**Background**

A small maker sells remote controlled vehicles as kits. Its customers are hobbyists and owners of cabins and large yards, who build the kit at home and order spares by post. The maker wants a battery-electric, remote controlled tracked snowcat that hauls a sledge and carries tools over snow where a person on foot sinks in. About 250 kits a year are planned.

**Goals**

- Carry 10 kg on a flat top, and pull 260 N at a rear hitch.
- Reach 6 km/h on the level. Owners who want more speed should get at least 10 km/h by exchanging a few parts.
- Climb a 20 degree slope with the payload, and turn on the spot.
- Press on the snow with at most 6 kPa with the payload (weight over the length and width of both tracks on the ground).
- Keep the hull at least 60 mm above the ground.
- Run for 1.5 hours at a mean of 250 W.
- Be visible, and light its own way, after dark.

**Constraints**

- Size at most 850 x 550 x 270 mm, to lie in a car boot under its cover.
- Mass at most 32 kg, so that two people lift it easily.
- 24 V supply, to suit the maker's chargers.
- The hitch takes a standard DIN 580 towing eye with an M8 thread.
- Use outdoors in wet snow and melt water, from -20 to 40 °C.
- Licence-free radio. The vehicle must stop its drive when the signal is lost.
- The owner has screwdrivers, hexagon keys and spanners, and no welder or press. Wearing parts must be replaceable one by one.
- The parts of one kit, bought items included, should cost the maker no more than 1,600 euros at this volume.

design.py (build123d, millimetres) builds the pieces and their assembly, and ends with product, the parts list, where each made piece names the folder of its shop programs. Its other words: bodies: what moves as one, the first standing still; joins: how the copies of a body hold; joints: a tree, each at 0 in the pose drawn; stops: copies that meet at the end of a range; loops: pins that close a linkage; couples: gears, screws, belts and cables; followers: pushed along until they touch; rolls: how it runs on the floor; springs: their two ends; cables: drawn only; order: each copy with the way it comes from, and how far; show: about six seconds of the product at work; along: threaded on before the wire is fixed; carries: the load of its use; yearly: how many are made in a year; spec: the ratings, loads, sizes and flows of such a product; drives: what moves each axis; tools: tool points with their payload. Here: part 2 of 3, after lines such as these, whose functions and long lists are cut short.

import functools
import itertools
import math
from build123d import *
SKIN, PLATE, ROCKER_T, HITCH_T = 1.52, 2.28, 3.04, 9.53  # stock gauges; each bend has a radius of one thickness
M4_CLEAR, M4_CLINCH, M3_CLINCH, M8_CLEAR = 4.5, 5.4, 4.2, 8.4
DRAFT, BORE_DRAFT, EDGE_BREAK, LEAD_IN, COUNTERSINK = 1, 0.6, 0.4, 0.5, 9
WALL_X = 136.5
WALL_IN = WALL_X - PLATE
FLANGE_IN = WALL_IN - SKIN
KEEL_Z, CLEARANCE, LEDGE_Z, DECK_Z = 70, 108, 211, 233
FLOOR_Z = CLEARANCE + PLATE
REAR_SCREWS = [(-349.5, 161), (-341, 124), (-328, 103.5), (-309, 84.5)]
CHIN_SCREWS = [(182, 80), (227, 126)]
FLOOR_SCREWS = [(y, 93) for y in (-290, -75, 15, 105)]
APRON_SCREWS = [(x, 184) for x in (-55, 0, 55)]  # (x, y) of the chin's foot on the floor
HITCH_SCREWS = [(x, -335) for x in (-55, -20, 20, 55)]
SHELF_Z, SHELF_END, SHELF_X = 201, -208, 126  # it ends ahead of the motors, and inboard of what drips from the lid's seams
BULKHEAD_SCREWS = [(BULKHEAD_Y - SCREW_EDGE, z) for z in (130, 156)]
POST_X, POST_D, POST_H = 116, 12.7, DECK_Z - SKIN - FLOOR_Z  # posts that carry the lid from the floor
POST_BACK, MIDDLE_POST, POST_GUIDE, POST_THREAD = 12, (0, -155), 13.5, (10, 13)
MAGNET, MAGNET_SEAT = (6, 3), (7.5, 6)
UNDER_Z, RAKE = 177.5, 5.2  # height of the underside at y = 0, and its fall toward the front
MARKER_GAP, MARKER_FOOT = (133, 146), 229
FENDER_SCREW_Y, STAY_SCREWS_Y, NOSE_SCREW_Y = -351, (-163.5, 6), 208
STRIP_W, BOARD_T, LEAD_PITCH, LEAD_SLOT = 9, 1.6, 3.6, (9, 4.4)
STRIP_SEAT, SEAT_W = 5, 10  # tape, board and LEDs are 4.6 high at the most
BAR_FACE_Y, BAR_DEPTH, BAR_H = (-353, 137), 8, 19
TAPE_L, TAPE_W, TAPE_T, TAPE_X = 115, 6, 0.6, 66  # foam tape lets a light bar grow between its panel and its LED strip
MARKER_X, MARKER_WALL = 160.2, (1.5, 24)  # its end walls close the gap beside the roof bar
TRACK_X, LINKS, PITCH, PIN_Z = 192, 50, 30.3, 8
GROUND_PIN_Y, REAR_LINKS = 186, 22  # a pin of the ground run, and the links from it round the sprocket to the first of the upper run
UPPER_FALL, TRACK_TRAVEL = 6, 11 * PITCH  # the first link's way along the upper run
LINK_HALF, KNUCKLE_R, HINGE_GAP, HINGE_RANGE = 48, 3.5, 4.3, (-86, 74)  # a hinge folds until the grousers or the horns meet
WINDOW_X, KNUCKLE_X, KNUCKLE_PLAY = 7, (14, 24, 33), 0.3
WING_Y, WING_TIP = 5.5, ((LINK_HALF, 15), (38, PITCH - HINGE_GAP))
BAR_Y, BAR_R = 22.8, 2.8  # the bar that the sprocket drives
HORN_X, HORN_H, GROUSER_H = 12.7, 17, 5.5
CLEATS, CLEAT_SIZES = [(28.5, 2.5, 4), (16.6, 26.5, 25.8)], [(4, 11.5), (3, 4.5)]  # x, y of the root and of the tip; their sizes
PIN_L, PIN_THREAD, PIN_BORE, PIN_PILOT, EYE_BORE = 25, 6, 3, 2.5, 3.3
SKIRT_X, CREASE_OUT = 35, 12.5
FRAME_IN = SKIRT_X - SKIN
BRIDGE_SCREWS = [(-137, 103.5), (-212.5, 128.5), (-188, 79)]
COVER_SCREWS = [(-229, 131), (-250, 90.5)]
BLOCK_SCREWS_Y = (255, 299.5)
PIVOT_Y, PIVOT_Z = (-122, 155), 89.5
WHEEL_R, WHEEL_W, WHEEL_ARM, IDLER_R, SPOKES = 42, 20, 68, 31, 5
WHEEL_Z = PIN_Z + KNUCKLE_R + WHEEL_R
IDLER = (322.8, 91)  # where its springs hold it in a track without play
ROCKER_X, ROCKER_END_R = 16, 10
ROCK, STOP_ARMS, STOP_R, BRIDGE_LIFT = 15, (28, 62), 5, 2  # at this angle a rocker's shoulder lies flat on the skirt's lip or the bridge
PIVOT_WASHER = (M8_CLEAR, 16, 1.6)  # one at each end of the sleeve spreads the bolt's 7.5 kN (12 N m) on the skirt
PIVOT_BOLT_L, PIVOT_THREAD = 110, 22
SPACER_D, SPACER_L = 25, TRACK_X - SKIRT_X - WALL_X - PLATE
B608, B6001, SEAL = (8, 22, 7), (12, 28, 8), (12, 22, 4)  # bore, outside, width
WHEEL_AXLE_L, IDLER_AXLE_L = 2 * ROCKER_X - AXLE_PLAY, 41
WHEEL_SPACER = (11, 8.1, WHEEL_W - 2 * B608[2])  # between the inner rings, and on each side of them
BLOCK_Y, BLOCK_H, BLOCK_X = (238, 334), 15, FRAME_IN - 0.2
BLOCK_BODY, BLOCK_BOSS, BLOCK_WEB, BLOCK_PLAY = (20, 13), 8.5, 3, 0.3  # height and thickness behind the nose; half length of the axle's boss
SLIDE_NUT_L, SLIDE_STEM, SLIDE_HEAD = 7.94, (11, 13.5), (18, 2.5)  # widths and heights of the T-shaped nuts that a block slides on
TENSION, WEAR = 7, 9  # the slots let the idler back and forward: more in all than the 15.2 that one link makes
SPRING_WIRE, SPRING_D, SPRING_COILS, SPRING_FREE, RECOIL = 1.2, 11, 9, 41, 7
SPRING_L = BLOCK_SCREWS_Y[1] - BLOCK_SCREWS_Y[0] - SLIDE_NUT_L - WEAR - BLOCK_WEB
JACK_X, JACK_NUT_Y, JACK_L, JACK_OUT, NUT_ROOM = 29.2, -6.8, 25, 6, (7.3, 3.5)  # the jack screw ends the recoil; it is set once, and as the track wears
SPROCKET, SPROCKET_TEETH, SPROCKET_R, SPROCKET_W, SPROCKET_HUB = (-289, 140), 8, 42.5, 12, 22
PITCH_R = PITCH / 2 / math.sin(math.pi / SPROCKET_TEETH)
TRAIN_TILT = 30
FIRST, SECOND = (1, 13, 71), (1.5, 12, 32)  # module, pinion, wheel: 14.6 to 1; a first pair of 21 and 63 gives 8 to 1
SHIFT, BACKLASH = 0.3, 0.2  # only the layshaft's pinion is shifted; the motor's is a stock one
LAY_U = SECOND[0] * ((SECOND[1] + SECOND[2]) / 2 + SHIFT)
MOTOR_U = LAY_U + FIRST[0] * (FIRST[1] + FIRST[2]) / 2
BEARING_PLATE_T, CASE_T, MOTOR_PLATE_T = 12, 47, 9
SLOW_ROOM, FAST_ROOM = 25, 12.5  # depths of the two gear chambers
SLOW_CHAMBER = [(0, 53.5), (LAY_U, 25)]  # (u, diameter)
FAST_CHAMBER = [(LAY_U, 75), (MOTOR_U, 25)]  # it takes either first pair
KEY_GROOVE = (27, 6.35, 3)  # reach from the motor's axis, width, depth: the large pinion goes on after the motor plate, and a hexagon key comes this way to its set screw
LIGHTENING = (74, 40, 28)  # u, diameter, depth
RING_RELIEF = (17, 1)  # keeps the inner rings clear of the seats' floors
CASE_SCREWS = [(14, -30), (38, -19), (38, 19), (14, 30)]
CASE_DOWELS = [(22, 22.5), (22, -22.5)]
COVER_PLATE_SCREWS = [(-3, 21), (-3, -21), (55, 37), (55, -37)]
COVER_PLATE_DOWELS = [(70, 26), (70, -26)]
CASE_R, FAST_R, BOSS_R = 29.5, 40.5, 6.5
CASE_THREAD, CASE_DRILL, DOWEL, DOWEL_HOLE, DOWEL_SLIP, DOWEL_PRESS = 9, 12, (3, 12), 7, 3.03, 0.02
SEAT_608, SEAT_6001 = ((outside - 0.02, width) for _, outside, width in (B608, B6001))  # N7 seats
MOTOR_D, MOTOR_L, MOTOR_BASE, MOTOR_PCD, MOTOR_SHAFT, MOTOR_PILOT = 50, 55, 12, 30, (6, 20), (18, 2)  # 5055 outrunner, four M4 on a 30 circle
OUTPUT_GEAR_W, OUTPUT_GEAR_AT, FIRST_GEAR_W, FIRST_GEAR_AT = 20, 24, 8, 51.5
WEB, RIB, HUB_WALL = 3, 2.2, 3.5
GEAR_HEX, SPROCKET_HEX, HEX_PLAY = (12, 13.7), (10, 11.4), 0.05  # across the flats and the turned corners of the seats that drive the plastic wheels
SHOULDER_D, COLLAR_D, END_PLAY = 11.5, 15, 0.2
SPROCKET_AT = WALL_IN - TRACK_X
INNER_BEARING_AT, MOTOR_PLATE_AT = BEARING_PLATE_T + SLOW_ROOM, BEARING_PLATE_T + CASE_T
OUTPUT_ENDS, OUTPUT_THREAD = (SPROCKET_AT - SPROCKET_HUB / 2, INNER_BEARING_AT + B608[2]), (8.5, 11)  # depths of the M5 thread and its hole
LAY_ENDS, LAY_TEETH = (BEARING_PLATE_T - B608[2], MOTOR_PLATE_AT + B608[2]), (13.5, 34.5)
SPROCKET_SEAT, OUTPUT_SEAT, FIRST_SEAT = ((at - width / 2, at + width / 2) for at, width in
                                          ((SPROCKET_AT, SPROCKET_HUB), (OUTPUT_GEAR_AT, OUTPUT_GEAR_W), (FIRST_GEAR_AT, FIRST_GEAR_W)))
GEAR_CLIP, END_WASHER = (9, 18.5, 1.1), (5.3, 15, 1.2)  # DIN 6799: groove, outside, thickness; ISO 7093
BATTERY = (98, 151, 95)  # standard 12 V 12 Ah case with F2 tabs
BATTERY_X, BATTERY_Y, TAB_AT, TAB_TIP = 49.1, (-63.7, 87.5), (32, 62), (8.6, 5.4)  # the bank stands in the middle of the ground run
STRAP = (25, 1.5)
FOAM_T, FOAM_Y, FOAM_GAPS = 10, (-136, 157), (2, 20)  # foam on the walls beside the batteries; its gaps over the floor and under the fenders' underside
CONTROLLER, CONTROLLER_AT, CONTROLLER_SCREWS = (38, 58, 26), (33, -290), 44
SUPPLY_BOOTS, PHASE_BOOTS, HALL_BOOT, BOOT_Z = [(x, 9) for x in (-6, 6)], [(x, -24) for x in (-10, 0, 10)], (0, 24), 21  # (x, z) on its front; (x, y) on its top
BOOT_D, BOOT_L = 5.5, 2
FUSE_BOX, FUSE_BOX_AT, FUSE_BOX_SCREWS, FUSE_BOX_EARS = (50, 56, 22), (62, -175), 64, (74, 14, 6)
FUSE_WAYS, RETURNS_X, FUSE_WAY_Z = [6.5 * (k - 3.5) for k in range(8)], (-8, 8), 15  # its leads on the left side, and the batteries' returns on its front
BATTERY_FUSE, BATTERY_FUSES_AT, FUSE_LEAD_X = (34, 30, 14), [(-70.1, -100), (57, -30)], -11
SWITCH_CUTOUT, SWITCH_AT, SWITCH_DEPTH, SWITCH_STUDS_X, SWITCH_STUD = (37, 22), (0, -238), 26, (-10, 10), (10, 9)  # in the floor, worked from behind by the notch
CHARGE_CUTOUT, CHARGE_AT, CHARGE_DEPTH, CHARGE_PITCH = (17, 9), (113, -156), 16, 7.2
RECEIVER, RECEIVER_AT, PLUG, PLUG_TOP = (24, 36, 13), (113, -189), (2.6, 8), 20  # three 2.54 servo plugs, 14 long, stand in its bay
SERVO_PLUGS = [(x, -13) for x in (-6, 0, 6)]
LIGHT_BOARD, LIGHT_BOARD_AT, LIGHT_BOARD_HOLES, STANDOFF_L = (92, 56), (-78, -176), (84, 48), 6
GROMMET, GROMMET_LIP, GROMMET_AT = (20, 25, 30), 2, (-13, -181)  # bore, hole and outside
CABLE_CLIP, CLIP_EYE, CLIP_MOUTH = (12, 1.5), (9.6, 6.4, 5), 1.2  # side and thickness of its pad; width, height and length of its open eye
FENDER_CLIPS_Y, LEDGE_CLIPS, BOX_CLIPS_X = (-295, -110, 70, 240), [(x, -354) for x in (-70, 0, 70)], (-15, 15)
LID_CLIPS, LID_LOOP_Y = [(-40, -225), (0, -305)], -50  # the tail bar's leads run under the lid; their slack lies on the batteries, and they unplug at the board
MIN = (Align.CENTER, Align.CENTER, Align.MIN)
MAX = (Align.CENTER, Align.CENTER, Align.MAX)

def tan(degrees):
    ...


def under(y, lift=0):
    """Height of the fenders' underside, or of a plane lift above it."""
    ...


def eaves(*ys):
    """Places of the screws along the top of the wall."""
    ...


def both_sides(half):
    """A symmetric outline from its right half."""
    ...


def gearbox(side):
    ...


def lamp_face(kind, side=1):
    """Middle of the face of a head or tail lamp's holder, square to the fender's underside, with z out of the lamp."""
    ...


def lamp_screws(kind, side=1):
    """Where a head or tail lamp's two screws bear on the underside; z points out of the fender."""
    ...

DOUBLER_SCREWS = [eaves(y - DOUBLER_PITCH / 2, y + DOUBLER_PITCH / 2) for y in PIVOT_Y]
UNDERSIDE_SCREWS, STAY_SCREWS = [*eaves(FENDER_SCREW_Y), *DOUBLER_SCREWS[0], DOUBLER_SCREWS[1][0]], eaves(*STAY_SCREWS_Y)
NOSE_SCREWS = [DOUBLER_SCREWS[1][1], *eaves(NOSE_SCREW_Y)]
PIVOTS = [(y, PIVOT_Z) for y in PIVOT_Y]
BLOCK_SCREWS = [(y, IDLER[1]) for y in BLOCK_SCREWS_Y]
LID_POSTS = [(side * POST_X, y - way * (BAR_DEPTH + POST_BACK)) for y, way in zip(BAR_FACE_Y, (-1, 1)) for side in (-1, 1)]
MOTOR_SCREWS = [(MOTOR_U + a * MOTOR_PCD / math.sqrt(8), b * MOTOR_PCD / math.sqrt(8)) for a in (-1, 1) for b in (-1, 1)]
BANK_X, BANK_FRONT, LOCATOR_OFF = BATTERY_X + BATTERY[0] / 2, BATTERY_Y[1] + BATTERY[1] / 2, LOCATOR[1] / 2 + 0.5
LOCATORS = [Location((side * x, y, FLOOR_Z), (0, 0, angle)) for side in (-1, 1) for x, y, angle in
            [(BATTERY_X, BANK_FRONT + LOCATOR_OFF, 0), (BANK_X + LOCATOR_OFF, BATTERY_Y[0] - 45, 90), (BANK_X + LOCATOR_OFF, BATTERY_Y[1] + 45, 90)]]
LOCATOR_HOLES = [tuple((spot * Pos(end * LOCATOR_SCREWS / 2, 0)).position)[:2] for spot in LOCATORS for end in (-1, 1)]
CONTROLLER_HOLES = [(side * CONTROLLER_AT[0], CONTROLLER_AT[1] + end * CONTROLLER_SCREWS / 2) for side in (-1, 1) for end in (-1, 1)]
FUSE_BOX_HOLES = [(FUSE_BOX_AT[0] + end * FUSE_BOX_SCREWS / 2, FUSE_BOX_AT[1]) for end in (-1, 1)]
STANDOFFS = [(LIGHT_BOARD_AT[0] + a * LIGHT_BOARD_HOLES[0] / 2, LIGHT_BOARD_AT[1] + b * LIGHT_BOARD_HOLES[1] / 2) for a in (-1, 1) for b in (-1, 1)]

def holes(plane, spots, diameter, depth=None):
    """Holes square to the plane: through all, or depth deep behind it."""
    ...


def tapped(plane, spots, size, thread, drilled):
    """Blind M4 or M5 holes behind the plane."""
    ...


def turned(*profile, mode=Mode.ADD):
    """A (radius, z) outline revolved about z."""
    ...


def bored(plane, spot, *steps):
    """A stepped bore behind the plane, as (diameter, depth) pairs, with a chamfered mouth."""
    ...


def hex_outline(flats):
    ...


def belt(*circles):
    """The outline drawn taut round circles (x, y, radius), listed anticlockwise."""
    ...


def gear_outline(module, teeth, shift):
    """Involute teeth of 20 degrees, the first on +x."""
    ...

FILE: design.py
def make_slide_nut():
    """Screwed tight to the skirt at z = 0; its head keeps the tension block on."""
    (stem, reach), (head, height) = SLIDE_STEM, SLIDE_HEAD
    with BuildPart() as nut:
        with BuildSketch(Plane.YZ):
            Polygon(*both_sides([(stem / 2, 0), (stem / 2, -reach), (head / 2, -reach), (head / 2, -reach - height)])[::-1], align=None)
        extrude(amount=SLIDE_NUT_L / 2, both=True)
        holes(Plane.XY, [(0, 0)], 4)
    return nut.part


def make_idler_spring():
    return make_ring(SPRING_D - 2 * SPRING_WIRE, SPRING_D, SPRING_L)


def make_track_link():
    """Lies as on the ground: its own pins at y = 0, the next link's at y = PITCH, horns up and grouser down."""
    inner, middle, outer = KNUCKLE_X
    eye = (inner + KNUCKLE_PLAY, middle - KNUCKLE_PLAY)
    edge, recess = PITCH - HINGE_GAP, 1.2
    with BuildPart() as link:
        with BuildSketch():  # knuckles
            for (start, end), y in (((WINDOW_X, inner), 0), ((middle, outer), 0), (eye, PITCH)):
                with Locations((start, y)):
                    Rectangle(end - start, 10, align=(Align.MIN, Align.CENTER))
        extrude(amount=4, both=True, taper=DRAFT)
        with BuildSketch(Plane.YZ):
            with Locations((0, 0), (PITCH, 0)):
                Circle(KNUCKLE_R)
        extrude(amount=outer, mode=Mode.INTERSECT)
        with BuildSketch():  # plate and wing
            Polygon((WINDOW_X, 0), (inner, 0), (inner, HINGE_GAP), (middle, HINGE_GAP), (middle, 0), (outer, 0), (outer, WING_Y), (LINK_HALF, WING_Y), *WING_TIP,
                    (eye[1], edge), (eye[1], PITCH), (eye[0], PITCH), (eye[0], edge), (WINDOW_X, edge), align=None)
        extrude(amount=KNUCKLE_R, taper=DRAFT)
        with BuildSketch():  # recesses that leave a rim
            Polygon((32, 7), (46.5, 7), (46.5, 14.4), (37.4, 24.5), (19, 24.5), align=None)
            Polygon((8.5, 5.8), (23, 5.8), (13, 19), (8.5, 19), align=None)
        extrude(amount=recess, taper=10, mode=Mode.SUBTRACT)
        with BuildSketch():  # chevron grouser; it runs on through the middle, where it stiffens the bar
            Polygon((26.5, 5), (30.5, 5), (16, BAR_Y + 1.7), (-WINDOW_X, BAR_Y + 1.7), (-WINDOW_X, BAR_Y - 1.7), (14.2, BAR_Y - 1.7), align=None)
        extrude(amount=-GROUSER_H, taper=3)
        for x, root, tip in CLEATS:
            for z, y, size in zip((recess, -PIN_Z), (root, tip), CLEAT_SIZES):
                with BuildSketch(Plane.XY.offset(z)):
                    with Locations((x, y)):
                        Rectangle(*size)
            loft()
        with BuildSketch(Plane.YZ):  # the bar that the sprocket drives
            with Locations((BAR_Y, 0)):
                Circle(BAR_R)
        extrude(amount=WINDOW_X + 1)
        for z, size in ((KNUCKLE_R, (4, 13)), (HORN_H, (2.4, 4.5))):  # guide horn
            with BuildSketch(Plane.XY.offset(z)):
                with Locations((HORN_X, PITCH / 2)):
                    Rectangle(*size)
        loft()
        holes(Plane.YZ.offset(outer), [(0, 0)], PIN_BORE, outer - inner)
        holes(Plane.YZ.offset(inner), [(0, 0)], PIN_PILOT, inner - WINDOW_X)
        holes(Plane.YZ.offset(outer), [(PITCH, 0)], EYE_BORE, outer - inner)
        split(bisect_by=Plane.YZ)
        mirror(about=Plane.YZ)
    return link.part


# ---------------------------------------------------------------- transmission
def cored(hub_r, rim_r, ribs, depth):
    """Cores a moulded wheel out from both sides to a ribbed web."""
    for face in (Plane.XY, Plane.YX):
        with BuildSketch(face.offset(WEB / 2)) as rooms:
            Circle(rim_r)
            Circle(hub_r, mode=Mode.SUBTRACT)
            with PolarLocations(0, ribs):
                Rectangle(rim_r, RIB, align=(Align.MIN, Align.CENTER), mode=Mode.SUBTRACT)
            fillet(rooms.vertices(), 1)
        extrude(rooms.sketch, depth, dir=face.z_dir, taper=-DRAFT, mode=Mode.SUBTRACT)


BAR_CIRCLE = math.hypot(PITCH / 2 / math.tan(math.pi / SPROCKET_TEETH), BAR_Y - PITCH / 2)


def make_sprocket(stock=0):
    """Eight forked teeth; the links' bars lie in the seats between them, the first on +x. stock: what the mould leaves in the bore."""
    seat, hub = BAR_R + 0.6, SPROCKET_HEX[0] / 2 + HUB_WALL
    with BuildPart() as sprocket:
        with BuildSketch():
            Circle(SPROCKET_R)
            with PolarLocations(BAR_CIRCLE + 0.4, SPROCKET_TEETH):
                add(belt((0, 0, seat), (12, 0, seat + 5)), mode=Mode.SUBTRACT)
            with PolarLocations(SPROCKET_R - 0.8, SPROCKET_TEETH, start_angle=180 / SPROCKET_TEETH):
                Circle(7.2, mode=Mode.SUBTRACT)
        extrude(amount=SPROCKET_W / 2, both=True, taper=DRAFT)
        with BuildSketch():
            Circle(hub)
        extrude(amount=SPROCKET_HUB / 2, both=True, taper=DRAFT)
        cored(hub + 0.1, BAR_CIRCLE - 6, SPROCKET_TEETH, SPROCKET_W / 2)
        if stock:
            with BuildSketch():
                Circle(SPROCKET_HEX[0] / 2 - stock)
            extrude(amount=SPROCKET_HUB / 2, both=True, taper=-DRAFT, mode=Mode.SUBTRACT)
        else:
            extrude(hex_outline(SPROCKET_HEX[0]), SPROCKET_HUB, both=True, mode=Mode.SUBTRACT)
        with BuildSketch() as roots:  # coring in the root of each prong
            for side in (-1, 1):
                with PolarLocations(BAR_CIRCLE - 4.5, SPROCKET_TEETH, start_angle=side * 11):
                    Circle(2.1)
        extrude(roots.sketch, SPROCKET_W, both=True, taper=-DRAFT, mode=Mode.SUBTRACT)
    return sprocket.part


def make_output_gear():
    """Hobbed from rod, as a mould can't give teeth this wide without draft or a parting line"""
    module, _, teeth = SECOND
    with BuildPart() as gear:
        extrude(gear_outline(module, teeth, 0), OUTPUT_GEAR_W / 2, both=True)
        extrude(hex_outline(GEAR_HEX[0]), OUTPUT_GEAR_W, both=True, mode=Mode.SUBTRACT)
    return gear.part


def make_first_gear():
    module, _, teeth = FIRST
    with BuildPart() as gear:
        extrude(gear_outline(module, teeth, 0), FIRST_GEAR_W / 2, both=True)
        cored(GEAR_HEX[0] / 2 + HUB_WALL, module * teeth / 2 - 4, 6, FIRST_GEAR_W / 2)
        extrude(hex_outline(GEAR_HEX[0]), FIRST_GEAR_W, both=True, mode=Mode.SUBTRACT)
    return gear.part


def clip_groove(start):
    (groove, outside, thickness), end = GEAR_CLIP, start + GEAR_CLIP[2] + 0.05
    turned((groove / 2, start), (outside / 2, start), (outside / 2, end), (groove / 2, end), mode=Mode.SUBTRACT)


def hex_seat(flats, start, end):
    with BuildSketch(Plane.XY.offset(start)) as waste:
        Circle(flats)
        RegularPolygon((flats - HEX_PLAY) / 2, 6, major_radius=False, mode=Mode.SUBTRACT)
    extrude(waste.sketch, end - start, mode=Mode.SUBTRACT)


def gear_end(seat, bearing_at):
    """The inner end of either shaft: collar, the gear's seat, the shoulder that takes the clip's groove, and the journal."""
    corners, shoulder, journal, end = GEAR_HEX[1] / 2, SHOULDER_D / 2, B608[0] / 2, bearing_at + B608[2]
    return [(COLLAR_D / 2, seat[0]), (corners, seat[0]), (corners, seat[1]), (shoulder, seat[1]), (shoulder, bearing_at - END_PLAY),
            (journal, bearing_at - END_PLAY), (journal, end - EDGE_BREAK), (journal - EDGE_BREAK, end)]


def output_profile():
    (start, hub), corners, journal = SPROCKET_SEAT, SPROCKET_HEX[1] / 2, B6001[0] / 2
    return [(corners - 1, start), (corners, start + 1), (corners, hub), (journal, hub + 0.8), (journal, BEARING_PLATE_T), (COLLAR_D / 2, BEARING_PLATE_T),
            *gear_end(OUTPUT_SEAT, INNER_BEARING_AT)]


def make_output_shaft():
    with BuildPart() as shaft:
        turned((0, OUTPUT_ENDS[0]), *output_profile(), (0, OUTPUT_ENDS[1]))
        hex_seat(SPROCKET_HEX[0], *SPROCKET_SEAT)
        hex_seat(GEAR_HEX[0], *OUTPUT_SEAT)
        clip_groove(OUTPUT_SEAT[1])
        tapped(Plane.YX.offset(-OUTPUT_ENDS[0]), [(0, 0)], 5, *OUTPUT_THREAD)
    return shaft.part


def layshaft_profile(*pinion):
    start, journal, shoulder = LAY_ENDS[0], B608[0] / 2, SHOULDER_D / 2
    return [(journal - EDGE_BREAK, start), (journal, start + EDGE_BREAK), (journal, BEARING_PLATE_T), (shoulder, BEARING_PLATE_T), (shoulder, LAY_TEETH[0]), *pinion,
            (COLLAR_D / 2, LAY_TEETH[1]), *gear_end(FIRST_SEAT, MOTOR_PLATE_AT)]


def make_layshaft():
    with BuildPart() as shaft:
        turned((0, LAY_ENDS[0]), *layshaft_profile(), (0, LAY_ENDS[1]))
        extrude(Plane.XY.offset(LAY_TEETH[0]) * gear_outline(*SECOND[:2], SHIFT), LAY_TEETH[1] - LAY_TEETH[0], dir=(0, 0, 1))
        hex_seat(GEAR_HEX[0], *FIRST_SEAT)
        clip_groove(FIRST_SEAT[1])
    return shaft.part


def bearing_plate_outline():
    bosses = [(*spot, BOSS_R - 1) for spot in CASE_SCREWS]
    return belt((0, 0, CASE_R), *bosses[:2], (LAY_U, 0, 18), *bosses[2:])


def case_outline():
    lower, upper = [(*spot, BOSS_R) for spot in COVER_PLATE_SCREWS[:1:-1]]
    return belt((0, 0, CASE_R), (LAY_U, 0, FAST_R), lower, (MOTOR_U, 0, MOTOR_D / 2 + 1), upper, (LAY_U, 0, FAST_R))


def make_bearing_plate():
    top = Plane.XY.offset(BEARING_PLATE_T)
    with BuildPart() as plate:
        extrude(bearing_plate_outline(), BEARING_PLATE_T, dir=(0, 0, 1))
        bored(top, (0, 0), SEAT_6001)
        bored(Plane.YX, (0, 0), (SEAL[1], BEARING_PLATE_T))
        bored(top, (LAY_U, 0), SEAT_608, (RING_RELIEF[0], B608[2] + RING_RELIEF[1]))
        holes(top, CASE_SCREWS, M4_CLEAR)
        holes(top, CASE_DOWELS, DOWEL_SLIP)
    return plate.part


def make_gear_case():
    """The slow pair runs in the chamber that faces the wall (z = 0), the change gears in the one that faces the motor."""
    wall_side, motor_side = Plane.YX, Plane.XY.offset(CASE_T)
    with BuildPart() as case:
        extrude(case_outline(), CASE_T, dir=(0, 0, 1))
        for u, diameter in SLOW_CHAMBER:
            holes(wall_side, [(0, u)], diameter, SLOW_ROOM)
        for u, diameter in FAST_CHAMBER:
            holes(motor_side, [(u, 0)], diameter, FAST_ROOM)
        holes(wall_side, [(0, LIGHTENING[0])], *LIGHTENING[1:])
        bored(wall_side.offset(-SLOW_ROOM), (0, 0), SEAT_608, (RING_RELIEF[0], B608[2] + RING_RELIEF[1]))
        holes(wall_side, [(0, LAY_U)], RING_RELIEF[0])
        tapped(wall_side, [spot[::-1] for spot in CASE_SCREWS], 4, CASE_THREAD, CASE_DRILL)
        holes(wall_side, [spot[::-1] for spot in CASE_DOWELS], DOWEL[0] - DOWEL_PRESS, DOWEL_HOLE)
        tapped(motor_side, COVER_PLATE_SCREWS, 4, CASE_THREAD, CASE_DRILL)
        holes(motor_side, COVER_PLATE_DOWELS, DOWEL[0] - DOWEL_PRESS, DOWEL_HOLE)
    return case.part


def make_motor_plate():
    """Holds the motor's pilot and the layshaft's inner bearing, and with them the first pair's centres."""
    reach, width, depth = KEY_GROOVE
    with BuildPart() as plate:
        extrude(case_outline(), MOTOR_PLATE_T, dir=(0, 0, 1))
        holes(Plane.XY, COVER_PLATE_SCREWS, M4_CLEAR)
        holes(Plane.XY, COVER_PLATE_DOWELS, DOWEL_SLIP)
        bored(Plane.YX, (0, LAY_U), SEAT_608, (RING_RELIEF[0], MOTOR_PLATE_T))
        bored(Plane.XY.offset(MOTOR_PLATE_T), (MOTOR_U, 0), (MOTOR_PILOT[0], MOTOR_PLATE_T))
        with BuildSketch():
            with Locations((MOTOR_U - reach / 2, 0)):
                SlotOverall(reach, width)
        extrude(amount=depth, mode=Mode.SUBTRACT)
        with Locations(Plane.YX):
            with Locations(*[spot[::-1] for spot in MOTOR_SCREWS]):
                CounterSinkHole(M4_CLEAR / 2, COUNTERSINK / 2, counter_sink_angle=90)
    return plate.part


# ---------------------------------------------------------------- bought parts
def make_pan_screw(size, length, head, height, tapping=False):
    with BuildPart() as screw:
        tip = (size * 0.1, size * 0.8) if tapping else (size * 0.39, size * 0.12)
        turned((0, -length), (tip[0], -length), (size / 2, tip[1] - length), (size / 2, 0), (head / 2, 0), (head / 2, height), (0, height))
        fillet(screw.edges().group_by(Axis.Z)[-1], height * 0.55)
        with BuildSketch(Plane.XY.offset(height)):
            Rectangle(head * 0.52, head * 0.13)
            Rectangle(head * 0.13, head * 0.52)
        extrude(amount=-height * 0.6, mode=Mode.SUBTRACT)
    return screw.part


def hex_socket(plane, flats, depth):
    with BuildSketch(plane) as socket:
        RegularPolygon(flats / 2, 6, major_radius=False)
    extrude(socket.sketch, -depth, dir=plane.z_dir, mode=Mode.SUBTRACT)


def make_track_pin():
    """A shoulder screw: the link's eye runs on its plain shank, and its tip cuts a thread in the inner knuckle."""
    with BuildPart() as pin:
        turned((0, -PIN_L), (1.2, -PIN_L), (1.5, 0.4 - PIN_L), (1.5, 0), (2.75, 0), (2.75, 2.7), (2.45, 3), (0, 3))
        hex_socket(Plane.XY.offset(3), 2.5, 1.8)
    return pin.part


def make_countersunk_screw():
    with BuildPart() as screw:
        turned((0, -16), (1.6, -16), (2, -15.6), (2, -2.48), (4.48, 0), (0, 0))
        hex_socket(Plane.XY, 2.5, 1.8)
    return screw.part


def make_cap_screw():
    with BuildPart() as screw:
        turned((0, -16), (1.55, -16), (2, -15.5), (2, 0), (3.5, 0), (3.5, 3.6), (3.15, 4), (0, 4))
        hex_socket(Plane.XY.offset(4), 3, 2.2)
    return screw.part


def make_set_screw(size, length):
    with BuildPart() as screw:
        turned((0, -length), (size * 0.39, -length), (size / 2, size * 0.12 - length), (size / 2, 0), (0, 0))
        hex_socket(Plane.XY, size / 2, size * 0.4)
    return screw.part


def hexagon(flats, height):
    extrude(hex_outline(flats), height)
    turned((0, 0), (flats / 2, 0), (flats * 0.6, flats * 0.06), (flats * 0.6, height - flats * 0.06), (flats / 2, height), (0, height), mode=Mode.INTERSECT)


def make_pivot_bolt():
    with BuildPart() as bolt:
        hexagon(13, 5.3)
        turned((0, -PIVOT_BOLT_L), (3.4, -PIVOT_BOLT_L), (4, 0.6 - PIVOT_BOLT_L), (4, 0), (0, 0))
    return bolt.part


def make_nut(size, flats, height, collar=0):
    with BuildPart() as nut:
        hexagon(flats, height)
        if collar:
            turned((0, height), (flats * 0.47, height), (flats * 0.4, height + collar), (0, height + collar))
        holes(Plane.XY, [(0, 0)], size)
    return nut.part


def make_clinch_nut():
    with BuildPart() as nut:
        turned((2, -0.9), (M4_CLINCH / 2, -0.9), (M4_CLINCH / 2, 0), (3.95, 0), (3.95, 2), (2, 2))
    return nut.part


def make_ring(bore, outside, width, edge=0):
    """A washer, standoff, seal, magnet, pin or bearing ring that stands on z = 0."""
    with BuildPart() as ring:
        Cylinder(outside / 2, width, align=MIN)
        if edge:
            chamfer(ring.edges().filter_by(GeomType.CIRCLE), edge)
        if bore:
            Hole(bore / 2)
    return ring.part


def make_seal():
    bore, outside, width = SEAL[0] / 2, SEAL[1] / 2, SEAL[2]
    with BuildPart() as seal:
        turned((bore + 0.3, 0), (outside, 0), (outside, width), (outside - 1.5, width), (outside - 1.5, 1.2), (bore + 1.5, 1.2), (bore + 1.5, 3.2), (bore, 3.2), (bore, 2.5))
    return seal.part


def make_clip(groove, outside, thickness):
    with BuildPart() as clip:
        with BuildSketch():
            Circle(outside / 2)
            Circle(groove / 2, mode=Mode.SUBTRACT)
            Polygon((0, -groove * 0.42), (outside, -groove * 0.7), (outside, groove * 0.7), (0, groove * 0.42), align=None, mode=Mode.SUBTRACT)
        extrude(amount=thickness)
    return clip.part


def make_motor_stator():
    with BuildPart() as stator:
        turned((0, 0), (MOTOR_D / 2 - 3, 0), (MOTOR_D / 2, 3), (MOTOR_D / 2, MOTOR_BASE), (8, MOTOR_BASE), (8, MOTOR_BASE + 5), (20, MOTOR_BASE + 5),
               (20, MOTOR_L - 8), (0, MOTOR_L - 8))
        Cylinder(MOTOR_PILOT[0] / 2 - 0.015, MOTOR_PILOT[1], align=MAX)
        holes(Plane.XY, [(0, 0)], MOTOR_SHAFT[0] + 0.06)
        holes(Plane.YX, [(v, u - MOTOR_U) for u, v in MOTOR_SCREWS], 4, 8)
    return stator.part


def make_motor_rotor():
    shaft, reach = MOTOR_SHAFT[0] / 2, MOTOR_SHAFT[1]
    with BuildPart() as rotor:
        turned((0, -reach), (shaft - 0.4, -reach), (shaft, 0.4 - reach), (shaft, MOTOR_L - 7.9), (6, MOTOR_L - 7.9), (6, MOTOR_L - 4), (20.5, MOTOR_L - 4), (20.5, MOTOR_BASE + 0.6),
               (MOTOR_D / 2, MOTOR_BASE + 0.6), (MOTOR_D / 2, MOTOR_L - 3), (MOTOR_D / 2 - 3, MOTOR_L), (0, MOTOR_L))
        with Locations((shaft - 0.5, 0, -MOTOR_PILOT[1] - 1)):  # flat for the pinion's set screw
            Box(2, 6, reach, align=(Align.MIN, Align.CENTER, Align.MAX), mode=Mode.SUBTRACT)
        with Locations((0, 0, MOTOR_L)):
            with PolarLocations(14, 6):
                Hole(4, 4)
    return rotor.part


def make_pinion():
    with BuildPart() as pinion:
        extrude(gear_outline(*FIRST[:2], 0), 9.5, dir=(0, 0, 1))
        turned((0, 9.5), (7, 9.5), (7, 16), (0, 16))
        holes(Plane.XY, [(0, 0)], MOTOR_SHAFT[0])
        holes(Plane.YZ.offset(7.5), [(0, 12.5)], 4, 7.5)
    return pinion.part


def make_battery():
    with BuildPart() as battery:
        with BuildSketch():
            RectangleRounded(*BATTERY[:2], 4)
        extrude(amount=BATTERY[2])
        with Locations(*[(side * TAB_AT[0], TAB_AT[1], BATTERY[2]) for side in (-1, 1)]):
            Box(9, 9, 2, align=MIN)
            Box(6.35, 0.8, 5, align=MIN)
            with Locations((0, 0.4, 5)):
                Box(6.35, 9, 0.8, align=(Align.CENTER, Align.MAX, Align.MIN))
    return battery.part


def make_strap():
    with BuildPart() as strap:
        with BuildSketch(Plane.XZ):
            with Locations((0, (BATTERY[2] - PLATE) / 2)):
                RectangleRounded(2 * (BANK_X + STRAP[1]), BATTERY[2] + PLATE + 2 * STRAP[1], STRAP[1])
                Rectangle(2 * BANK_X, BATTERY[2] + PLATE, mode=Mode.SUBTRACT)
        extrude(amount=STRAP[0] / 2, both=True)
    return strap.part


def make_wall_foam():
    """Slows the batteries' cooling; water runs out under it."""
    (rear, front), (foot, top) = FOAM_Y, FOAM_GAPS
    with BuildPart() as foam:
        with BuildSketch(Plane.YZ):
            Polygon((rear, FLOOR_Z + foot), (front, FLOOR_Z + foot), (front, under(front) - top), (rear, under(rear) - top), align=None)
        extrude(amount=FOAM_T / 2, both=True)
    return foam.part


def make_foam_tape():
    with BuildPart() as tape:
        Box(TAPE_L, TAPE_W, TAPE_T, align=MIN)
    return tape.part


def boots(plane, spots):
    """Where leads leave a sealed unit."""
    with BuildSketch(plane) as circles:
        with Locations(*spots):
            Circle(BOOT_D / 2)
    extrude(circles.sketch, BOOT_L, dir=plane.z_dir)


def make_controller():
    width, length, height = CONTROLLER
    with BuildPart() as controller:
        Box(width, length, BOOT_Z - BOOT_L, align=MIN)
        fillet(controller.edges().filter_by(Axis.Z), 3)
        with GridLocations(4.5, 0, 8, 1):
            Box(2, length - 22, height, align=MIN)
        boots(Plane.XY.offset(BOOT_Z - BOOT_L), [*PHASE_BOOTS, HALL_BOOT])
        boots(Plane((0, length / 2, 0), (-1, 0, 0), (0, 1, 0)), SUPPLY_BOOTS)
        holes(Plane.YX, [(end * CONTROLLER_SCREWS / 2, 0) for end in (-1, 1)], 4, 10)
    return controller.part


def make_fuse_box():
    """Fuses and studs lie under its cover."""
    width, length, height = FUSE_BOX
    with BuildPart() as box:
        Box(width - 1, length - 1, height, align=MIN)
        Box(width, length, height - 3, align=MIN)
        fillet(box.edges().filter_by(Axis.Z), 1.5)
        boots(Plane((-width / 2, 0, 0), (0, -1, 0), (-1, 0, 0)), [(y, FUSE_WAY_Z) for y in FUSE_WAYS])
        boots(Plane((0, length / 2, 0), (-1, 0, 0), (0, 1, 0)), [(x, FUSE_WAY_Z) for x in RETURNS_X])
        Box(*FUSE_BOX_EARS, align=MIN)
        holes(Plane.XY, [(end * FUSE_BOX_SCREWS / 2, 0) for end in (-1, 1)], M4_CLEAR)
    return box.part


def make_battery_fuse():
    with BuildPart() as holder:
        Box(*BATTERY_FUSE, align=MIN)
        fillet(holder.edges().filter_by(Axis.Y), 3)
    return holder.part


def make_cable_clip():
    (side, pad), (width, height, length) = CABLE_CLIP, CLIP_EYE
    with BuildPart() as clip:
        Box(side, side, pad, align=MIN)
        Box(side, length, height + 2 * pad, align=MIN)
        with Locations((0, 0, pad)):
            Box(width, length, height, align=MIN, mode=Mode.SUBTRACT)
            Box(CLIP_MOUTH, length, height + pad, align=MIN, mode=Mode.SUBTRACT)
    return clip.part


def make_grommet():
    bore, hole, outside = (diameter / 2 for diameter in GROMMET)
    with BuildPart() as grommet:
        turned((bore, GROMMET_LIP), (outside, GROMMET_LIP), (outside, 0), (hole, 0), (hole, -SKIN), (hole + 0.8, -SKIN), (hole, -SKIN - GROMMET_LIP), (bore, -SKIN - GROMMET_LIP))
    return grommet.part


def snap_in(cutout, depth, panel):
    """Body, catches and bezel of a unit that snaps into a panel whose face is z = 0."""
    Box(cutout[0] - 0.2, cutout[1] - 0.2, depth, align=MAX)
    with Locations((0, 0, -panel - 0.05)):
        Box(cutout[0] + 1, 6, 3, align=MAX)
    Box(cutout[0] + 5, cutout[1] + 5, 2.5, align=MIN)


def make_main_switch():
    """Its rocker lies between two guards, and its studs under rubber caps."""
    length, width = SWITCH_CUTOUT
    with BuildPart() as switch:
        snap_in(SWITCH_CUTOUT, SWITCH_DEPTH, PLATE)
        with GridLocations(0, width + 2.5, 1, 2):
            Box(length, 2.5, 9, align=MIN)
        with BuildSketch(Plane.XZ):
            Polygon((-15, 2.5), (15, 2.5), (15, 8.5), (0, 5), (-15, 4), align=None)
        extrude(amount=9, both=True)
        with Locations(*[(x, 0, -SWITCH_DEPTH) for x in SWITCH_STUDS_X]):
            Cylinder(SWITCH_STUD[0] / 2, SWITCH_STUD[1], align=MAX)
    return switch.part


def make_charge_socket():
    with BuildPart() as socket:
        snap_in(CHARGE_CUTOUT, CHARGE_DEPTH, SKIN)
        Box(*CHARGE_CUTOUT, 8, align=MIN)  # its cap
    return socket.part


def make_receiver():
    with BuildPart() as receiver:
        Box(*RECEIVER, align=MIN)
        with Locations((0, -RECEIVER[1] / 2, RECEIVER[2])):  # bay for the servo plugs
            Box(RECEIVER[0] - 4, 20, 7, align=MAX, mode=Mode.SUBTRACT)
        with Locations(*SERVO_PLUGS):
            Box(*PLUG, PLUG_TOP, align=MIN)
    return receiver.part


# ---------------------------------------------------------------- the run of a track
def ahead(point, angle, distance):
    return (point[0] + distance * math.cos(angle), point[1] + distance * math.sin(angle))


def heading(a, b):
    return math.atan2(b[1] - a[1], b[0] - a[0])


def wrapped(start, wheel_y, end, end_r, fall, onward):
    """Pins from y = start along the ground run, under the last road wheel, round an end wheel to its top, and onward from there."""
    def tangent(centre, radius):
        return heading(pins[-1], centre) - math.asin(min(1, radius / math.dist(pins[-1], centre)))

    pins = [(start, PIN_Z)]
    while (angle := tangent((wheel_y, WHEEL_Z), WHEEL_R + KNUCKLE_R)) < (ramp := tangent(end, end_r)):
        pins.append(ahead(pins[-1], angle, PITCH))
    path = [pins[-1], *(ahead(end, ramp + (math.pi - ramp) * k / 200 - math.pi / 2, end_r) for k in range(201))]
    path.append(ahead(path[-1], math.radians(180 + fall), onward))
    for a, b in itertools.pairwise(path):
        while math.dist(pins[-1], b) >= PITCH:
            aside, off = heading(a, pins[-1]) - heading(a, b), math.dist(a, pins[-1])
            pins.append(ahead(a, heading(a, b), off * math.cos(aside) + math.sqrt(PITCH ** 2 - (off * math.sin(aside)) ** 2)))
    return pins


@functools.cache
def track_pins(travel=0):
    """The pins of a track that has run so far, from the first link of the upper run round by the sprocket."""
    def rear_run(start):
        pins = wrapped(-start, WHEEL_ARM - PIVOT_Y[0], (-SPROCKET[0], SPROCKET[1]), PITCH_R, UPPER_FALL, TRACK_TRAVEL + 3 * PITCH)
        return [(-y, z) for y, z in pins[:REAR_LINKS + 1]]

    start, lead_y = GROUND_PIN_Y - travel, rear_run(GROUND_PIN_Y)[-1][0]
    for _ in range(12):  # the ground run lags a little as the links tip under the rear wheel
        start += (rear_run(start)[-1][0] - lead_y) * math.hypot(1, tan(UPPER_FALL)) - travel
    rear, front = rear_run(start), wrapped(start, PIVOT_Y[1] + WHEEL_ARM, IDLER, math.hypot(IDLER_R + KNUCKLE_R, PITCH / 2), 0, PITCH)
    count, span, low, high = LINKS + 2 - len(front) - len(rear), math.dist(front[-1], rear[-1]), 1e-6, 0.2
    for _ in range(50):  # the slack hangs in the upper run
        sag = (low + high) / 2
        low, high = (sag, high) if PITCH * math.sin(count * sag / 2) / math.sin(sag / 2) > span else (low, sag)
    first = heading(front[-1], rear[-1]) + sag * (count - 1) / 2
    for k in range(count - 1):
        front.append(ahead(front[-1], first - k * sag, PITCH))
    return rear[:0:-1] + front


def link_angles(travel=0):
    pins = track_pins(travel)
    return [math.degrees(heading(a, b)) for a, b in zip(pins, pins[1:] + pins[:1])]


def hinge_angles(travel=0):
    angles = link_angles(travel)
    return [(b - a + 180) % 360 - 180 for a, b in zip(angles[-1:] + angles, angles)]


BARS = [ahead(pin, math.radians(angle), BAR_Y) for pin, angle in zip(track_pins(), link_angles())]
SEATED = min(range(LINKS), key=lambda k: BARS[k][0])  # the link at the back of the sprocket
SPROCKET_ANGLE = math.degrees(heading(SPROCKET, BARS[SEATED]))
TRACK_RATIO = -SPROCKET_TEETH * PITCH / 360  # mm of track for a degree of the sprocket


# ---------------------------------------------------------------- putting it together
places, bodies = {}, {"hull": []}
joins, joints, stops, couples, followers, loops, drives, springs = [], [], [], [], [], [], [], []
SIDES = {-1: "left", 1: "right"}
PANEL_SCREW, LONG_SCREW, CASE_SCREW = "Panel screw, thread lock", "Long panel screw, thread lock", "Case screw, thread lock"
END_SCREW = "End screw, thread lock"
HERE, FLIP, UP, DOWN, FORE, AFT = Location(), Rot(180, 0, 0), (0, 0, 1), (0, 0, -1), (0, 1, 0), (0, -1, 0)


def facing(point, way):
    return Plane(point, z_dir=way).location

def across(x, spots, way):
    """Places on the plane at x, with their z along way * x."""
    return [Plane((x, *spot), (0, 1, 0), (way, 0, 0)).location for spot in spots]


def mirrored(x, spots, way):
    return across(-x, spots, -way) + across(x, spots, way)


def level(z, spots, way=1):
    return [facing((*spot, z), (0, 0, way)) for spot in spots]


def turned_to(spot, way):
    return [round(v, 6) for v in (spot * Pos(*way)).position - spot.position]


def last(piece, back=0):
    return f"{piece}-{len(places[piece]) - back}"


def fit(piece, spots=(HERE,), travel=30, way=UP, body="hull", **held):
    """Places copies and gives the steps that put them in, each along way in its own frame. held: kind of join = the other copy."""
    steps = {}
    for spot in spots:
        places.setdefault(piece, []).append(spot)
        bodies.setdefault(body, []).append(last(piece))
        joins.extend([last(piece), other, kind] for kind, other in held.items())
        steps.setdefault(tuple(turned_to(spot, way)), []).append(last(piece))
    return [{"put": names, "from": list(direction), "travel": travel} for direction, names in steps.items()]


def group(name, steps, way, travel):
    return [{"group": name, "steps": steps}, {"put": [f"@{name}"], "from": list(way), "travel": travel}]


def sideways(steps, spot, aside, lift):
    """The last move of these steps is a slide along the piece's own x."""
    return [{"put": step["put"], "path": [turned_to(spot, (aside, 0, 0)), turned_to(spot, (0, 0, lift))]} for step in steps]


def bearing(size, spot, housing, housing_body, shaft_body):
    (outer,), (inner,) = fit(f"Bearing {size} outer ring", [spot], 40, body=housing_body, press=housing), fit(f"Bearing {size} inner ring", [spot], body=shaft_body)
    return [{**outer, "put": outer["put"] + inner["put"]}]


def hinge(name, on, at, **more):
    joints.append({"name": name, "type": "hinge", "on": on, "moves": name, "at": list(at), "axis": [1, 0, 0], **more})


def lamp(holder, face, strip, lens):
    seat = face * Pos(0, 0, -STRIP_SEAT)
    return fit(strip, [seat], glue=holder) + fit(lens, [face], glue=holder)


def light_bar(name, spot, panel, strip, lens, body="hull"):
    """spot lies on the panel's face, with its z away from the panel and its y along the light."""
    def taped(piece, place, floor, base):
        steps = fit("Foam tape", [floor * Pos(end * TAPE_X, 0) for end in (-1, 1)], body=body, glue=base) + fit(piece, [place], body=body)
        joins.extend([last(piece), last("Foam tape", back), "glue"] for back in (0, 1))
        return steps

    face = spot * BAR_FACE
    seat = face * Pos(0, 0, -STRIP_SEAT)
    tape, holder = taped("Bar holder", face, spot * Pos(0, -BAR_DEPTH / 2), panel)
    bar = [holder, *taped(strip, seat * Pos(0, 0, TAPE_T), seat, last("Bar holder")), *fit(lens, [face], body=body, glue=last("Bar holder"))]
    return [tape, *group(name, bar, turned_to(spot, UP), 30)]


TAIL_BAR, ROOF_BAR = Pos(0, BAR_FACE_Y[0], DECK_Z - SKIN) * FLIP, Pos(0, BAR_FACE_Y[1], LEDGE_Z)
BAR_FACE = Plane((0, 0, TAPE_T + BAR_H / 2), (-1, 0, 0), (0, 1, 0)).location


def marker_place(side):
    return Pos(side * MARKER_X, sum(MARKER_GAP) / 2, DECK_Z)


def fender_clip(side, y):
    return Location((side * MARKER_X, y, under(y, SKIN)), (-RAKE, 0, 0))


LOOM_CLIPS = [Plane((*spot, LEDGE_Z - SKIN), FORE, DOWN).location for spot in LEDGE_CLIPS]
LID_CLIP_PLACES = [Pos(*spot, DECK_Z - SKIN) * FLIP for spot in LID_CLIPS]
BOX_CLIPS = [Plane((FUSE_BOX_AT[0] + x, FUSE_BOX_AT[1] - FUSE_BOX[1] / 2, SHELF_Z + FUSE_BOX[2] / 2), UP, AFT).location for x in BOX_CLIPS_X]
SWITCH_PLACE = Pos(*SWITCH_AT, CLEARANCE) * FLIP


def clinch(spots, panel):
    return fit("Clinch nut", spots, 10, press=panel)


def tub():
    """Floor, rear panel and chin."""
    steps = fit("Floor") + clinch(mirrored(WALL_IN - PLATE, FLOOR_SCREWS, -1), "Floor-1")
    steps += fit("Battery locator", LOCATORS) + fit("Tapping screw", level(CLEARANCE, LOCATOR_HOLES, -1), 15)
    steps += fit("Speed controller", [Pos(side * CONTROLLER_AT[0], CONTROLLER_AT[1], FLOOR_Z) for side in SIDES])
    steps += fit(PANEL_SCREW, level(CLEARANCE, CONTROLLER_HOLES, -1), 15)
    steps += fit("Main switch", [SWITCH_PLACE], 45, snap="Floor-1")
    for spot in [*LID_POSTS, MIDDLE_POST]:
        steps += fit("Lid post", [Pos(*spot, FLOOR_Z)]) + fit(PANEL_SCREW, level(CLEARANCE, [spot], -1), 15)
        if spot != MIDDLE_POST:
            steps += fit("Magnet", [Pos(*spot, FLOOR_Z + POST_H - MAGNET_SEAT[1])], glue=last("Lid post"))
    rear = fit("Rear panel") + clinch(mirrored(FLANGE_IN, REAR_SCREWS, -1), "Rear panel-1")
    rear += fit("Cable clip", LOOM_CLIPS, 15, glue="Rear panel-1")
    steps += group("rear panel", rear, (0, -1, 0), 70) + fit("Hitch plate", [Pos(0, 0, FLOOR_Z + SKIN)], 20)
    steps += fit(PANEL_SCREW, level(CLEARANCE, HITCH_SCREWS, -1), 15)
    steps += group("chin", fit("Chin panel") + clinch(level(FLOOR_Z + SKIN, APRON_SCREWS), "Chin panel-1"), (0, 1, 0), 60)
    return steps + fit(PANEL_SCREW, level(CLEARANCE, APRON_SCREWS, -1), 15)


def end_screw(end, body):
    return fit("End washer", [end], body=body) + fit(END_SCREW, [end * Pos(0, 0, END_WASHER[2])], body=body)


def transmission(side):
    """A side wall with its gearbox, motor and sprocket."""
    name, frame = SIDES[side], gearbox(side).location
    output, lay, rotor = f"{name} sprocket", f"{name} layshaft", f"{name} rotor"
    slow = side * (TRAIN_TILT - SPROCKET_ANGLE)
    middle = 180 + (180 - slow * SECOND[2]) / SECOND[1]
    fast = 180 + (180 - middle * FIRST[2]) / FIRST[1]
    face = MOTOR_PLATE_AT + MOTOR_PLATE_T
    inboard, outboard = turned_to(frame, UP), turned_to(frame, DOWN)

    def at(w, u=0, angle=0, v=0):
        return frame * Location((u, v, w), (0, 0, angle))

    steps = fit("Gear case", [at(BEARING_PLATE_T)])
    case = last("Gear case")
    steps += bearing(608, at(INNER_BEARING_AT + B608[2]) * FLIP, case, "hull", output)
    for w, spots, way in ((BEARING_PLATE_T - DOWEL[1] + DOWEL_HOLE, CASE_DOWELS, DOWN), (MOTOR_PLATE_AT - DOWEL_HOLE, COVER_PLATE_DOWELS, UP)):
        steps += fit("Case dowel", [at(w, u, 0, v) for u, v in spots], way=way, press=case)
    shaft = fit("Output shaft", [at(0, 0, slow)], body=output) + fit("Output gear", [at(OUTPUT_GEAR_AT, 0, slow)], 35, body=output)
    shaft += fit("Gear clip", [at(OUTPUT_SEAT[1], 0, slow)], 20, (-1, 0, 0), output)
    steps += fit("Layshaft", [at(0, LAY_U, middle)], 65, DOWN, lay) + group(f"{name} output shaft", shaft, outboard, 40)
    plate = fit("Bearing plate", [frame])
    plate += fit("Shaft seal", [frame], way=DOWN, press=last("Bearing plate"))
    plate += bearing(6001, at(BEARING_PLATE_T - B6001[2]), last("Bearing plate"), "hull", output)
    plate += bearing(608, at(BEARING_PLATE_T - B608[2], LAY_U), last("Bearing plate"), "hull", lay)
    steps += group(f"{name} bearing plate", plate, outboard, 90) + fit("First gear", [at(FIRST_GEAR_AT, LAY_U, middle)], body=lay)
    steps += sideways(fit("Gear clip", [at(FIRST_SEAT[1], LAY_U, middle)], body=lay), at(0, 0, middle), -16, 20)
    (stator,), (can,) = fit("Motor stator", [at(face, MOTOR_U)]), fit("Motor rotor", [at(face, MOTOR_U, fast)], body=rotor)
    pinion = at(FIRST_SEAT[0], MOTOR_U, fast)
    motor = [{**stator, "put": stator["put"] + can["put"]}] + fit("Motor pinion", [pinion], way=DOWN, body=rotor)
    motor += fit("Pinion set screw, thread lock", [pinion * Location((6.5, 0, 12.5), (0, 90, 0))], 10, body=rotor)
    cover = fit("Motor plate", [at(MOTOR_PLATE_AT)])
    cover += bearing(608, at(MOTOR_PLATE_AT + B608[2], LAY_U) * FLIP, last("Motor plate"), "hull", lay)
    motor += group(f"{name} motor plate", cover, outboard, 30) + fit("Motor screw, thread lock", [at(MOTOR_PLATE_AT, u, 0, v) * FLIP for u, v in MOTOR_SCREWS], 20)
    # In the hull, a motor comes off with its plate by four socket screws: 12 inboard, of the 22 between the motors, and then up behind the shelf
    steps += group(f"{name} motor", motor, inboard, 30) + fit("Motor plate screw, thread lock", [at(face, u, 0, v) for u, v in COVER_PLATE_SCREWS], 20)

    wall = fit("Side wall", [Pos(side * (WALL_X - PLATE / 2), 0, 0)])
    wall += fit("Wall foam", [Pos(side * (WALL_IN - FOAM_T / 2), 0, 0)], 20, (-side, 0, 0), glue=last("Side wall"))
    wall += group(f"{name} gearbox", steps, inboard, 80)
    wall += fit(CASE_SCREW, [at(-PLATE, u, 0, v) * FLIP for u, v in CASE_SCREWS])
    wall += fit("Sprocket", [at(SPROCKET_AT, 0, slow)], way=DOWN, body=output) + end_screw(at(OUTPUT_ENDS[0]) * FLIP, output)

    for body, u in ((output, 0), (lay, LAY_U), (rotor, MOTOR_U)):
        hinge(body, "hull", at(OUTPUT_GEAR_AT, u).position)
    couples.append({"follows": lay, "drive": output, "ratio": -SECOND[2] / SECOND[1], "between": [last("Layshaft"), last("Output gear")]})
    couples.append({"follows": rotor, "drive": lay, "ratio": -FIRST[2] / FIRST[1], "between": [last("Motor pinion"), last("First gear")]})
    # 0.45 N m lasting and 0.78 at the controller's limit of 22 A, times 14.6 at 90 per cent in grease; 6480 rpm at 24 V with no load gives 6.5 km/h.
    # With a track blocked, the roots of the output gear bear 38 MPa and those of the first gear 35, and the hexagon seats 27 at the most; acetal yields at 65.
    # With the payload, a turn on the spot asks 4 N m, and so does speeding up at 1 m/s2 on a slope of 20 degrees. Switched off, it has no brake.
    drives.append({"joint": output, "by": [last("Motor stator"), last("Motor rotor")], "rated": 5.9, "peak": 10, "speed": 2670, "brake": False})
    return group(f"{name} wall", wall, (side, 0, 0), 130)


def side_screws(side):
    steps = fit(PANEL_SCREW, across(side * WALL_X, FLOOR_SCREWS + REAR_SCREWS, side), 15)
    steps += fit("Mount strip", [Pos(side * (FLANGE_IN - PLATE / 2), 0, 0)], 20, (-side, 0, 0))
    return steps + fit(LONG_SCREW, across(side * WALL_X, CHIN_SCREWS, side), 15) + fit("Lock nut", across(side * (FLANGE_IN - PLATE), CHIN_SCREWS, -side), 10)


BOARD_PLACE = Pos(*LIGHT_BOARD_AT, SHELF_Z - SKIN + STANDOFF_L)


def bulkhead():
    steps = fit("Bulkhead") + clinch(mirrored(FLANGE_IN, BULKHEAD_SCREWS, -1) + level(SHELF_Z - SKIN, FUSE_BOX_HOLES, -1), "Bulkhead-1")
    steps += fit("Board standoff", level(SHELF_Z - SKIN, STANDOFFS), 15, DOWN, press="Bulkhead-1") + fit("Light board", [BOARD_PLACE])
    steps += fit("Board screw, thread lock", level(BOARD_PLACE.position.Z + BOARD_T, STANDOFFS), 15)
    steps += fit("Fuse box", [Pos(*FUSE_BOX_AT, SHELF_Z)]) + fit(PANEL_SCREW, level(SHELF_Z + FUSE_BOX_EARS[2], FUSE_BOX_HOLES), 15)
    steps += fit("Cable clip", BOX_CLIPS, 15, glue="Fuse box-1") + fit("Grommet", [Pos(*GROMMET_AT, SHELF_Z)], 15, snap="Bulkhead-1")
    steps += fit("Charging socket", [Pos(*CHARGE_AT, SHELF_Z)], snap="Bulkhead-1") + fit("Receiver", [Pos(*RECEIVER_AT, SHELF_Z)], glue="Bulkhead-1")  # on its own adhesive pad
    return group("bulkhead", steps, UP, 130) + fit(PANEL_SCREW, mirrored(WALL_X, BULKHEAD_SCREWS, 1), 15)


def fender(side):
    """A box that is open toward the hull. Shell and underside are bonded along the flank, and each is screwed to the wall."""
    hand = SIDES[side].title()
    under_panel, shell = f"{hand} fender underside", f"{hand} fender"
    steps = fit(under_panel) + clinch(across(side * FLANGE_IN, UNDERSIDE_SCREWS, -side), last(under_panel))
    for kind, strip, lens in (("head", "Head strip", f"{hand} head lens"), ("tail", "Tail strip", "Tail lens")):
        holder = f"{hand} {kind} holder"
        steps += group(holder.lower(), fit(holder) + lamp(last(holder), lamp_face(kind, side).location, strip, lens), UP, 30)
        steps += fit("Lamp screw", [seat.location for seat in lamp_screws(kind, side)], 15)
    steps += fit("Cable clip", [fender_clip(side, y) for y in FENDER_CLIPS_Y], 15, glue=last(under_panel))
    top = fit(shell, glue=last(under_panel)) + clinch(across(side * FLANGE_IN, STAY_SCREWS, -side), last(shell))
    marker = fit("Marker holder", [marker_place(side)], glue=last(shell)) + lamp(last("Marker holder"), marker_place(side), "Marker strip", "Marker lens")
    steps += group(f"{SIDES[side]} shell", top + group(f"{SIDES[side]} marker", marker, DOWN, 40), UP, 110)
    return [{"group": shell.lower(), "steps": steps}, {"put": [f"@{shell.lower()}"], "path": [[0, 12, 0], [0, 0, 110]]}]


def nose():
    steps = fit("Nose panel") + clinch(mirrored(FLANGE_IN - SKIN, NOSE_SCREWS, -1), "Nose panel-1") + light_bar("roof bar", ROOF_BAR, "Nose panel-1", "Roof bar strip", "Roof bar lens")
    steps = group("nose", steps, UP, 110) + fit(PANEL_SCREW, mirrored(WALL_X, eaves(FENDER_SCREW_Y, *STAY_SCREWS_Y, NOSE_SCREW_Y), 1), 15)
    for side in SIDES:
        for piece, spots in zip(("Rear doubler", "Front doubler"), DOUBLER_SCREWS):
            steps += fit(piece, [Pos(side * (WALL_X + PLATE / 2), 0, 0)], 110, (side, 0, 0)) + fit(PANEL_SCREW, across(side * (WALL_X + PLATE), spots, side), 15)
    return steps


def wheel(name, piece, axle, centre, carrier, way):
    """A wheel on two bearings; three spacers hold their inner rings in the middle of the axle."""
    frame = across(centre[0], [centre[1:]], 1)[0]
    seat = Pos(0, 0, WHEEL_W / 2 - B608[2])
    steps = fit(piece, [frame], body=name) + bearing(608, frame * FLIP * seat, last(piece), name, carrier)
    steps += fit("Wheel spacer", [frame], body=carrier) + bearing(608, frame * seat, last(piece), name, carrier) + fit(axle, [frame], 50, body=carrier)
    steps += fit("Wheel spacer", [frame * end * Pos(0, 0, (WHEEL_W + WHEEL_SPACER[2]) / 2) for end in (HERE, FLIP)], body=carrier)
    hinge(name, carrier, centre)
    return group(name, steps, (way, 0, 0), 40)


def bogie(side, end):
    name, x, (y, z) = f"{SIDES[side]} {('rear', 'front')[end]} bogie", side * TRACK_X, PIVOTS[end]
    axles = [(y + arm, WHEEL_Z) for arm in (-WHEEL_ARM, WHEEL_ARM)]
    plate = ("Rear rocker", "Front rocker")[end]
    hinge(name, "hull", (x, y, z), range=[-ROCK, ROCK], holds_by="load")

    def rocker(way):
        steps = fit(plate, across(x + way * (ROCKER_X + ROCKER_T / 2), [(y, z)], 1), body=name)
        steps += fit("Pivot bush", across(x + way * (ROCKER_X + ROCKER_T), [(y, z)], way), body=name, press=last(plate))
        return group(f"{name} rocker {way + 2}", steps, (way, 0, 0), 30)

    def screws(way):
        return fit(PANEL_SCREW, across(x + way * (ROCKER_X + ROCKER_T), axles, way), 15, body=name)

    steps = rocker(-1)
    for k, axle in enumerate(axles):
        steps += wheel(f"{SIDES[side]} wheel {2 * end + k + 1}", "Road wheel", "Wheel axle", (x, *axle), name, 1)
    steps += screws(-1) + rocker(1) + screws(1)
    skirt, outer = last(f"{SIDES[side].title()}-hand skirt"), last(plate, side < 0)
    stops.append({"joint": name, "at": ROCK, "between": [outer, skirt]})
    stops.append({"joint": name, "at": -ROCK, "between": [outer, skirt if end else last("Frame bridge")]})
    return group(name, steps, (-side, 0, 0), 130)


def track_frame(side):
    """Built up from its outer skirt, on the two pivot bolts."""
    name, x = SIDES[side], side * TRACK_X
    tensioner, jacks = f"{name} tensioner", [f"{name} jack {k}" for k in (1, 2)]

    def skirt(way):
        return fit(f"{SIDES[way].title()}-hand skirt", [Pos(x + way * SKIRT_X, 0, 0)], 60, (way, 0, 0))

    def screws(piece, way, spots):
        return fit(piece, across(x + way * SKIRT_X, spots, way))

    def block(way):
        spot, jack = across(x + way * BLOCK_X, [IDLER], way)[0], jacks[way > 0]

        def along(y, z):
            return spot * Plane((y - IDLER[0], 0, z), (0, 0, 1), (1, 0, 0)).location

        socket_end = along(BLOCK_SCREWS_Y[1] + SLIDE_NUT_L / 2 + RECOIL + JACK_L, JACK_X - BLOCK_X)
        spring = along(BLOCK_SCREWS_Y[0] + SLIDE_NUT_L / 2, -SPRING_D / 2 - BLOCK_PLAY / 2)
        steps = fit("Tension block", [spot], body=tensioner) + fit("Slide nut", across(x + way * FRAME_IN, BLOCK_SCREWS, way), 20, DOWN)
        steps += fit("Idler spring", [spring], 15, (1, 0, 0))
        springs.append({"copy": last("Idler spring"), "from": ["hull", list(spring.position)], "to": [tensioner, list((spring * Pos(0, 0, SPRING_L)).position)]})
        steps = group(f"{name} block {way + 2}", steps, (way, 0, 0), 30) + fit(PANEL_SCREW, across(x + way * (IDLER_AXLE_L / 2 + BLOCK_WEB), [IDLER], way), 25, body=tensioner)
        steps += fit("Jack nut", [along(IDLER[0] + JACK_NUT_Y - 3.2, JACK_X - BLOCK_X)], 15, (1, 0, 0), tensioner) + fit("Jack screw, thread lock", [socket_end], body=jack)
        joints.append({"name": jack, "type": "screw", "on": tensioner, "moves": jack, "at": list(socket_end.position), "axis": [0, 1, 0], "pitch": 0.7,
                       "range": [0, 360 * JACK_OUT / 0.7], "comes_out": True})
        return steps

    def washers(way):
        return fit("Pivot washer", across(x + way * FRAME_IN, PIVOTS, -way), 120, DOWN if way != side else UP)

    cover = f"{name.title()} sprocket cover"
    steps = skirt(side) + group(cover.lower(), fit(cover, [Pos(x + side * FRAME_IN, 0, 0)]) + clinch(across(x + side * (FRAME_IN - SKIN), COVER_SCREWS, -side), last(cover)), (-side, 0, 0), 30)
    bridge = fit("Frame bridge", [Pos(x, 0, 0)]) + clinch([Pos(x, 0, 0) * spot for spot in mirrored(FRAME_IN - SKIN, BRIDGE_SCREWS, -1)], last("Frame bridge"))
    steps += screws(PANEL_SCREW, side, COVER_SCREWS) + fit("Pivot bolt", across(x + side * SKIRT_X, PIVOTS, side), 120) + washers(side) + fit("Pivot sleeve", across(x, PIVOTS, -side), 120)
    steps += bogie(side, 0) + bogie(side, 1) + washers(-side) + group(f"{name} bridge", bridge, UP, 80) + screws(PANEL_SCREW, side, BRIDGE_SCREWS)
    fork = wheel(f"{name} idler", "Idler", "Idler axle", (x, *IDLER), tensioner, -side) + block(side) + block(-side)
    steps += group(tensioner, fork, FORE, 130) + screws(LONG_SCREW, side, BLOCK_SCREWS) + skirt(-side)
    steps += screws(PANEL_SCREW, -side, BRIDGE_SCREWS) + screws(LONG_SCREW, -side, BLOCK_SCREWS)
    steps += fit("Hull spacer", across(x - side * (SKIRT_X + SPACER_L / 2), PIVOTS, -side), 50)
    # The springs push the slide up to WEAR forward, as far as the track's length lets it; the track as drawn ends that at 0
    joints.append({"name": tensioner, "type": "slide", "on": "hull", "moves": tensioner, "at": [x, *IDLER], "axis": [0, 1, 0], "range": [-TENSION, 0],
                   "after": {jack: 360 * (TENSION - RECOIL) / 0.7 for jack in jacks}})
    stops.append({"joint": tensioner, "at": -TENSION, "between": [last("Tension block"), last("Slide nut")]})
    inside = side * (WALL_IN - PLATE)
    return (group(f"{name} track frame", steps, (side, 0, 0), 130) + fit("Pivot washer", across(inside, PIVOTS, -side))
            + fit("Pivot nut", across(inside - side * PIVOT_WASHER[2], PIVOTS, -side)))
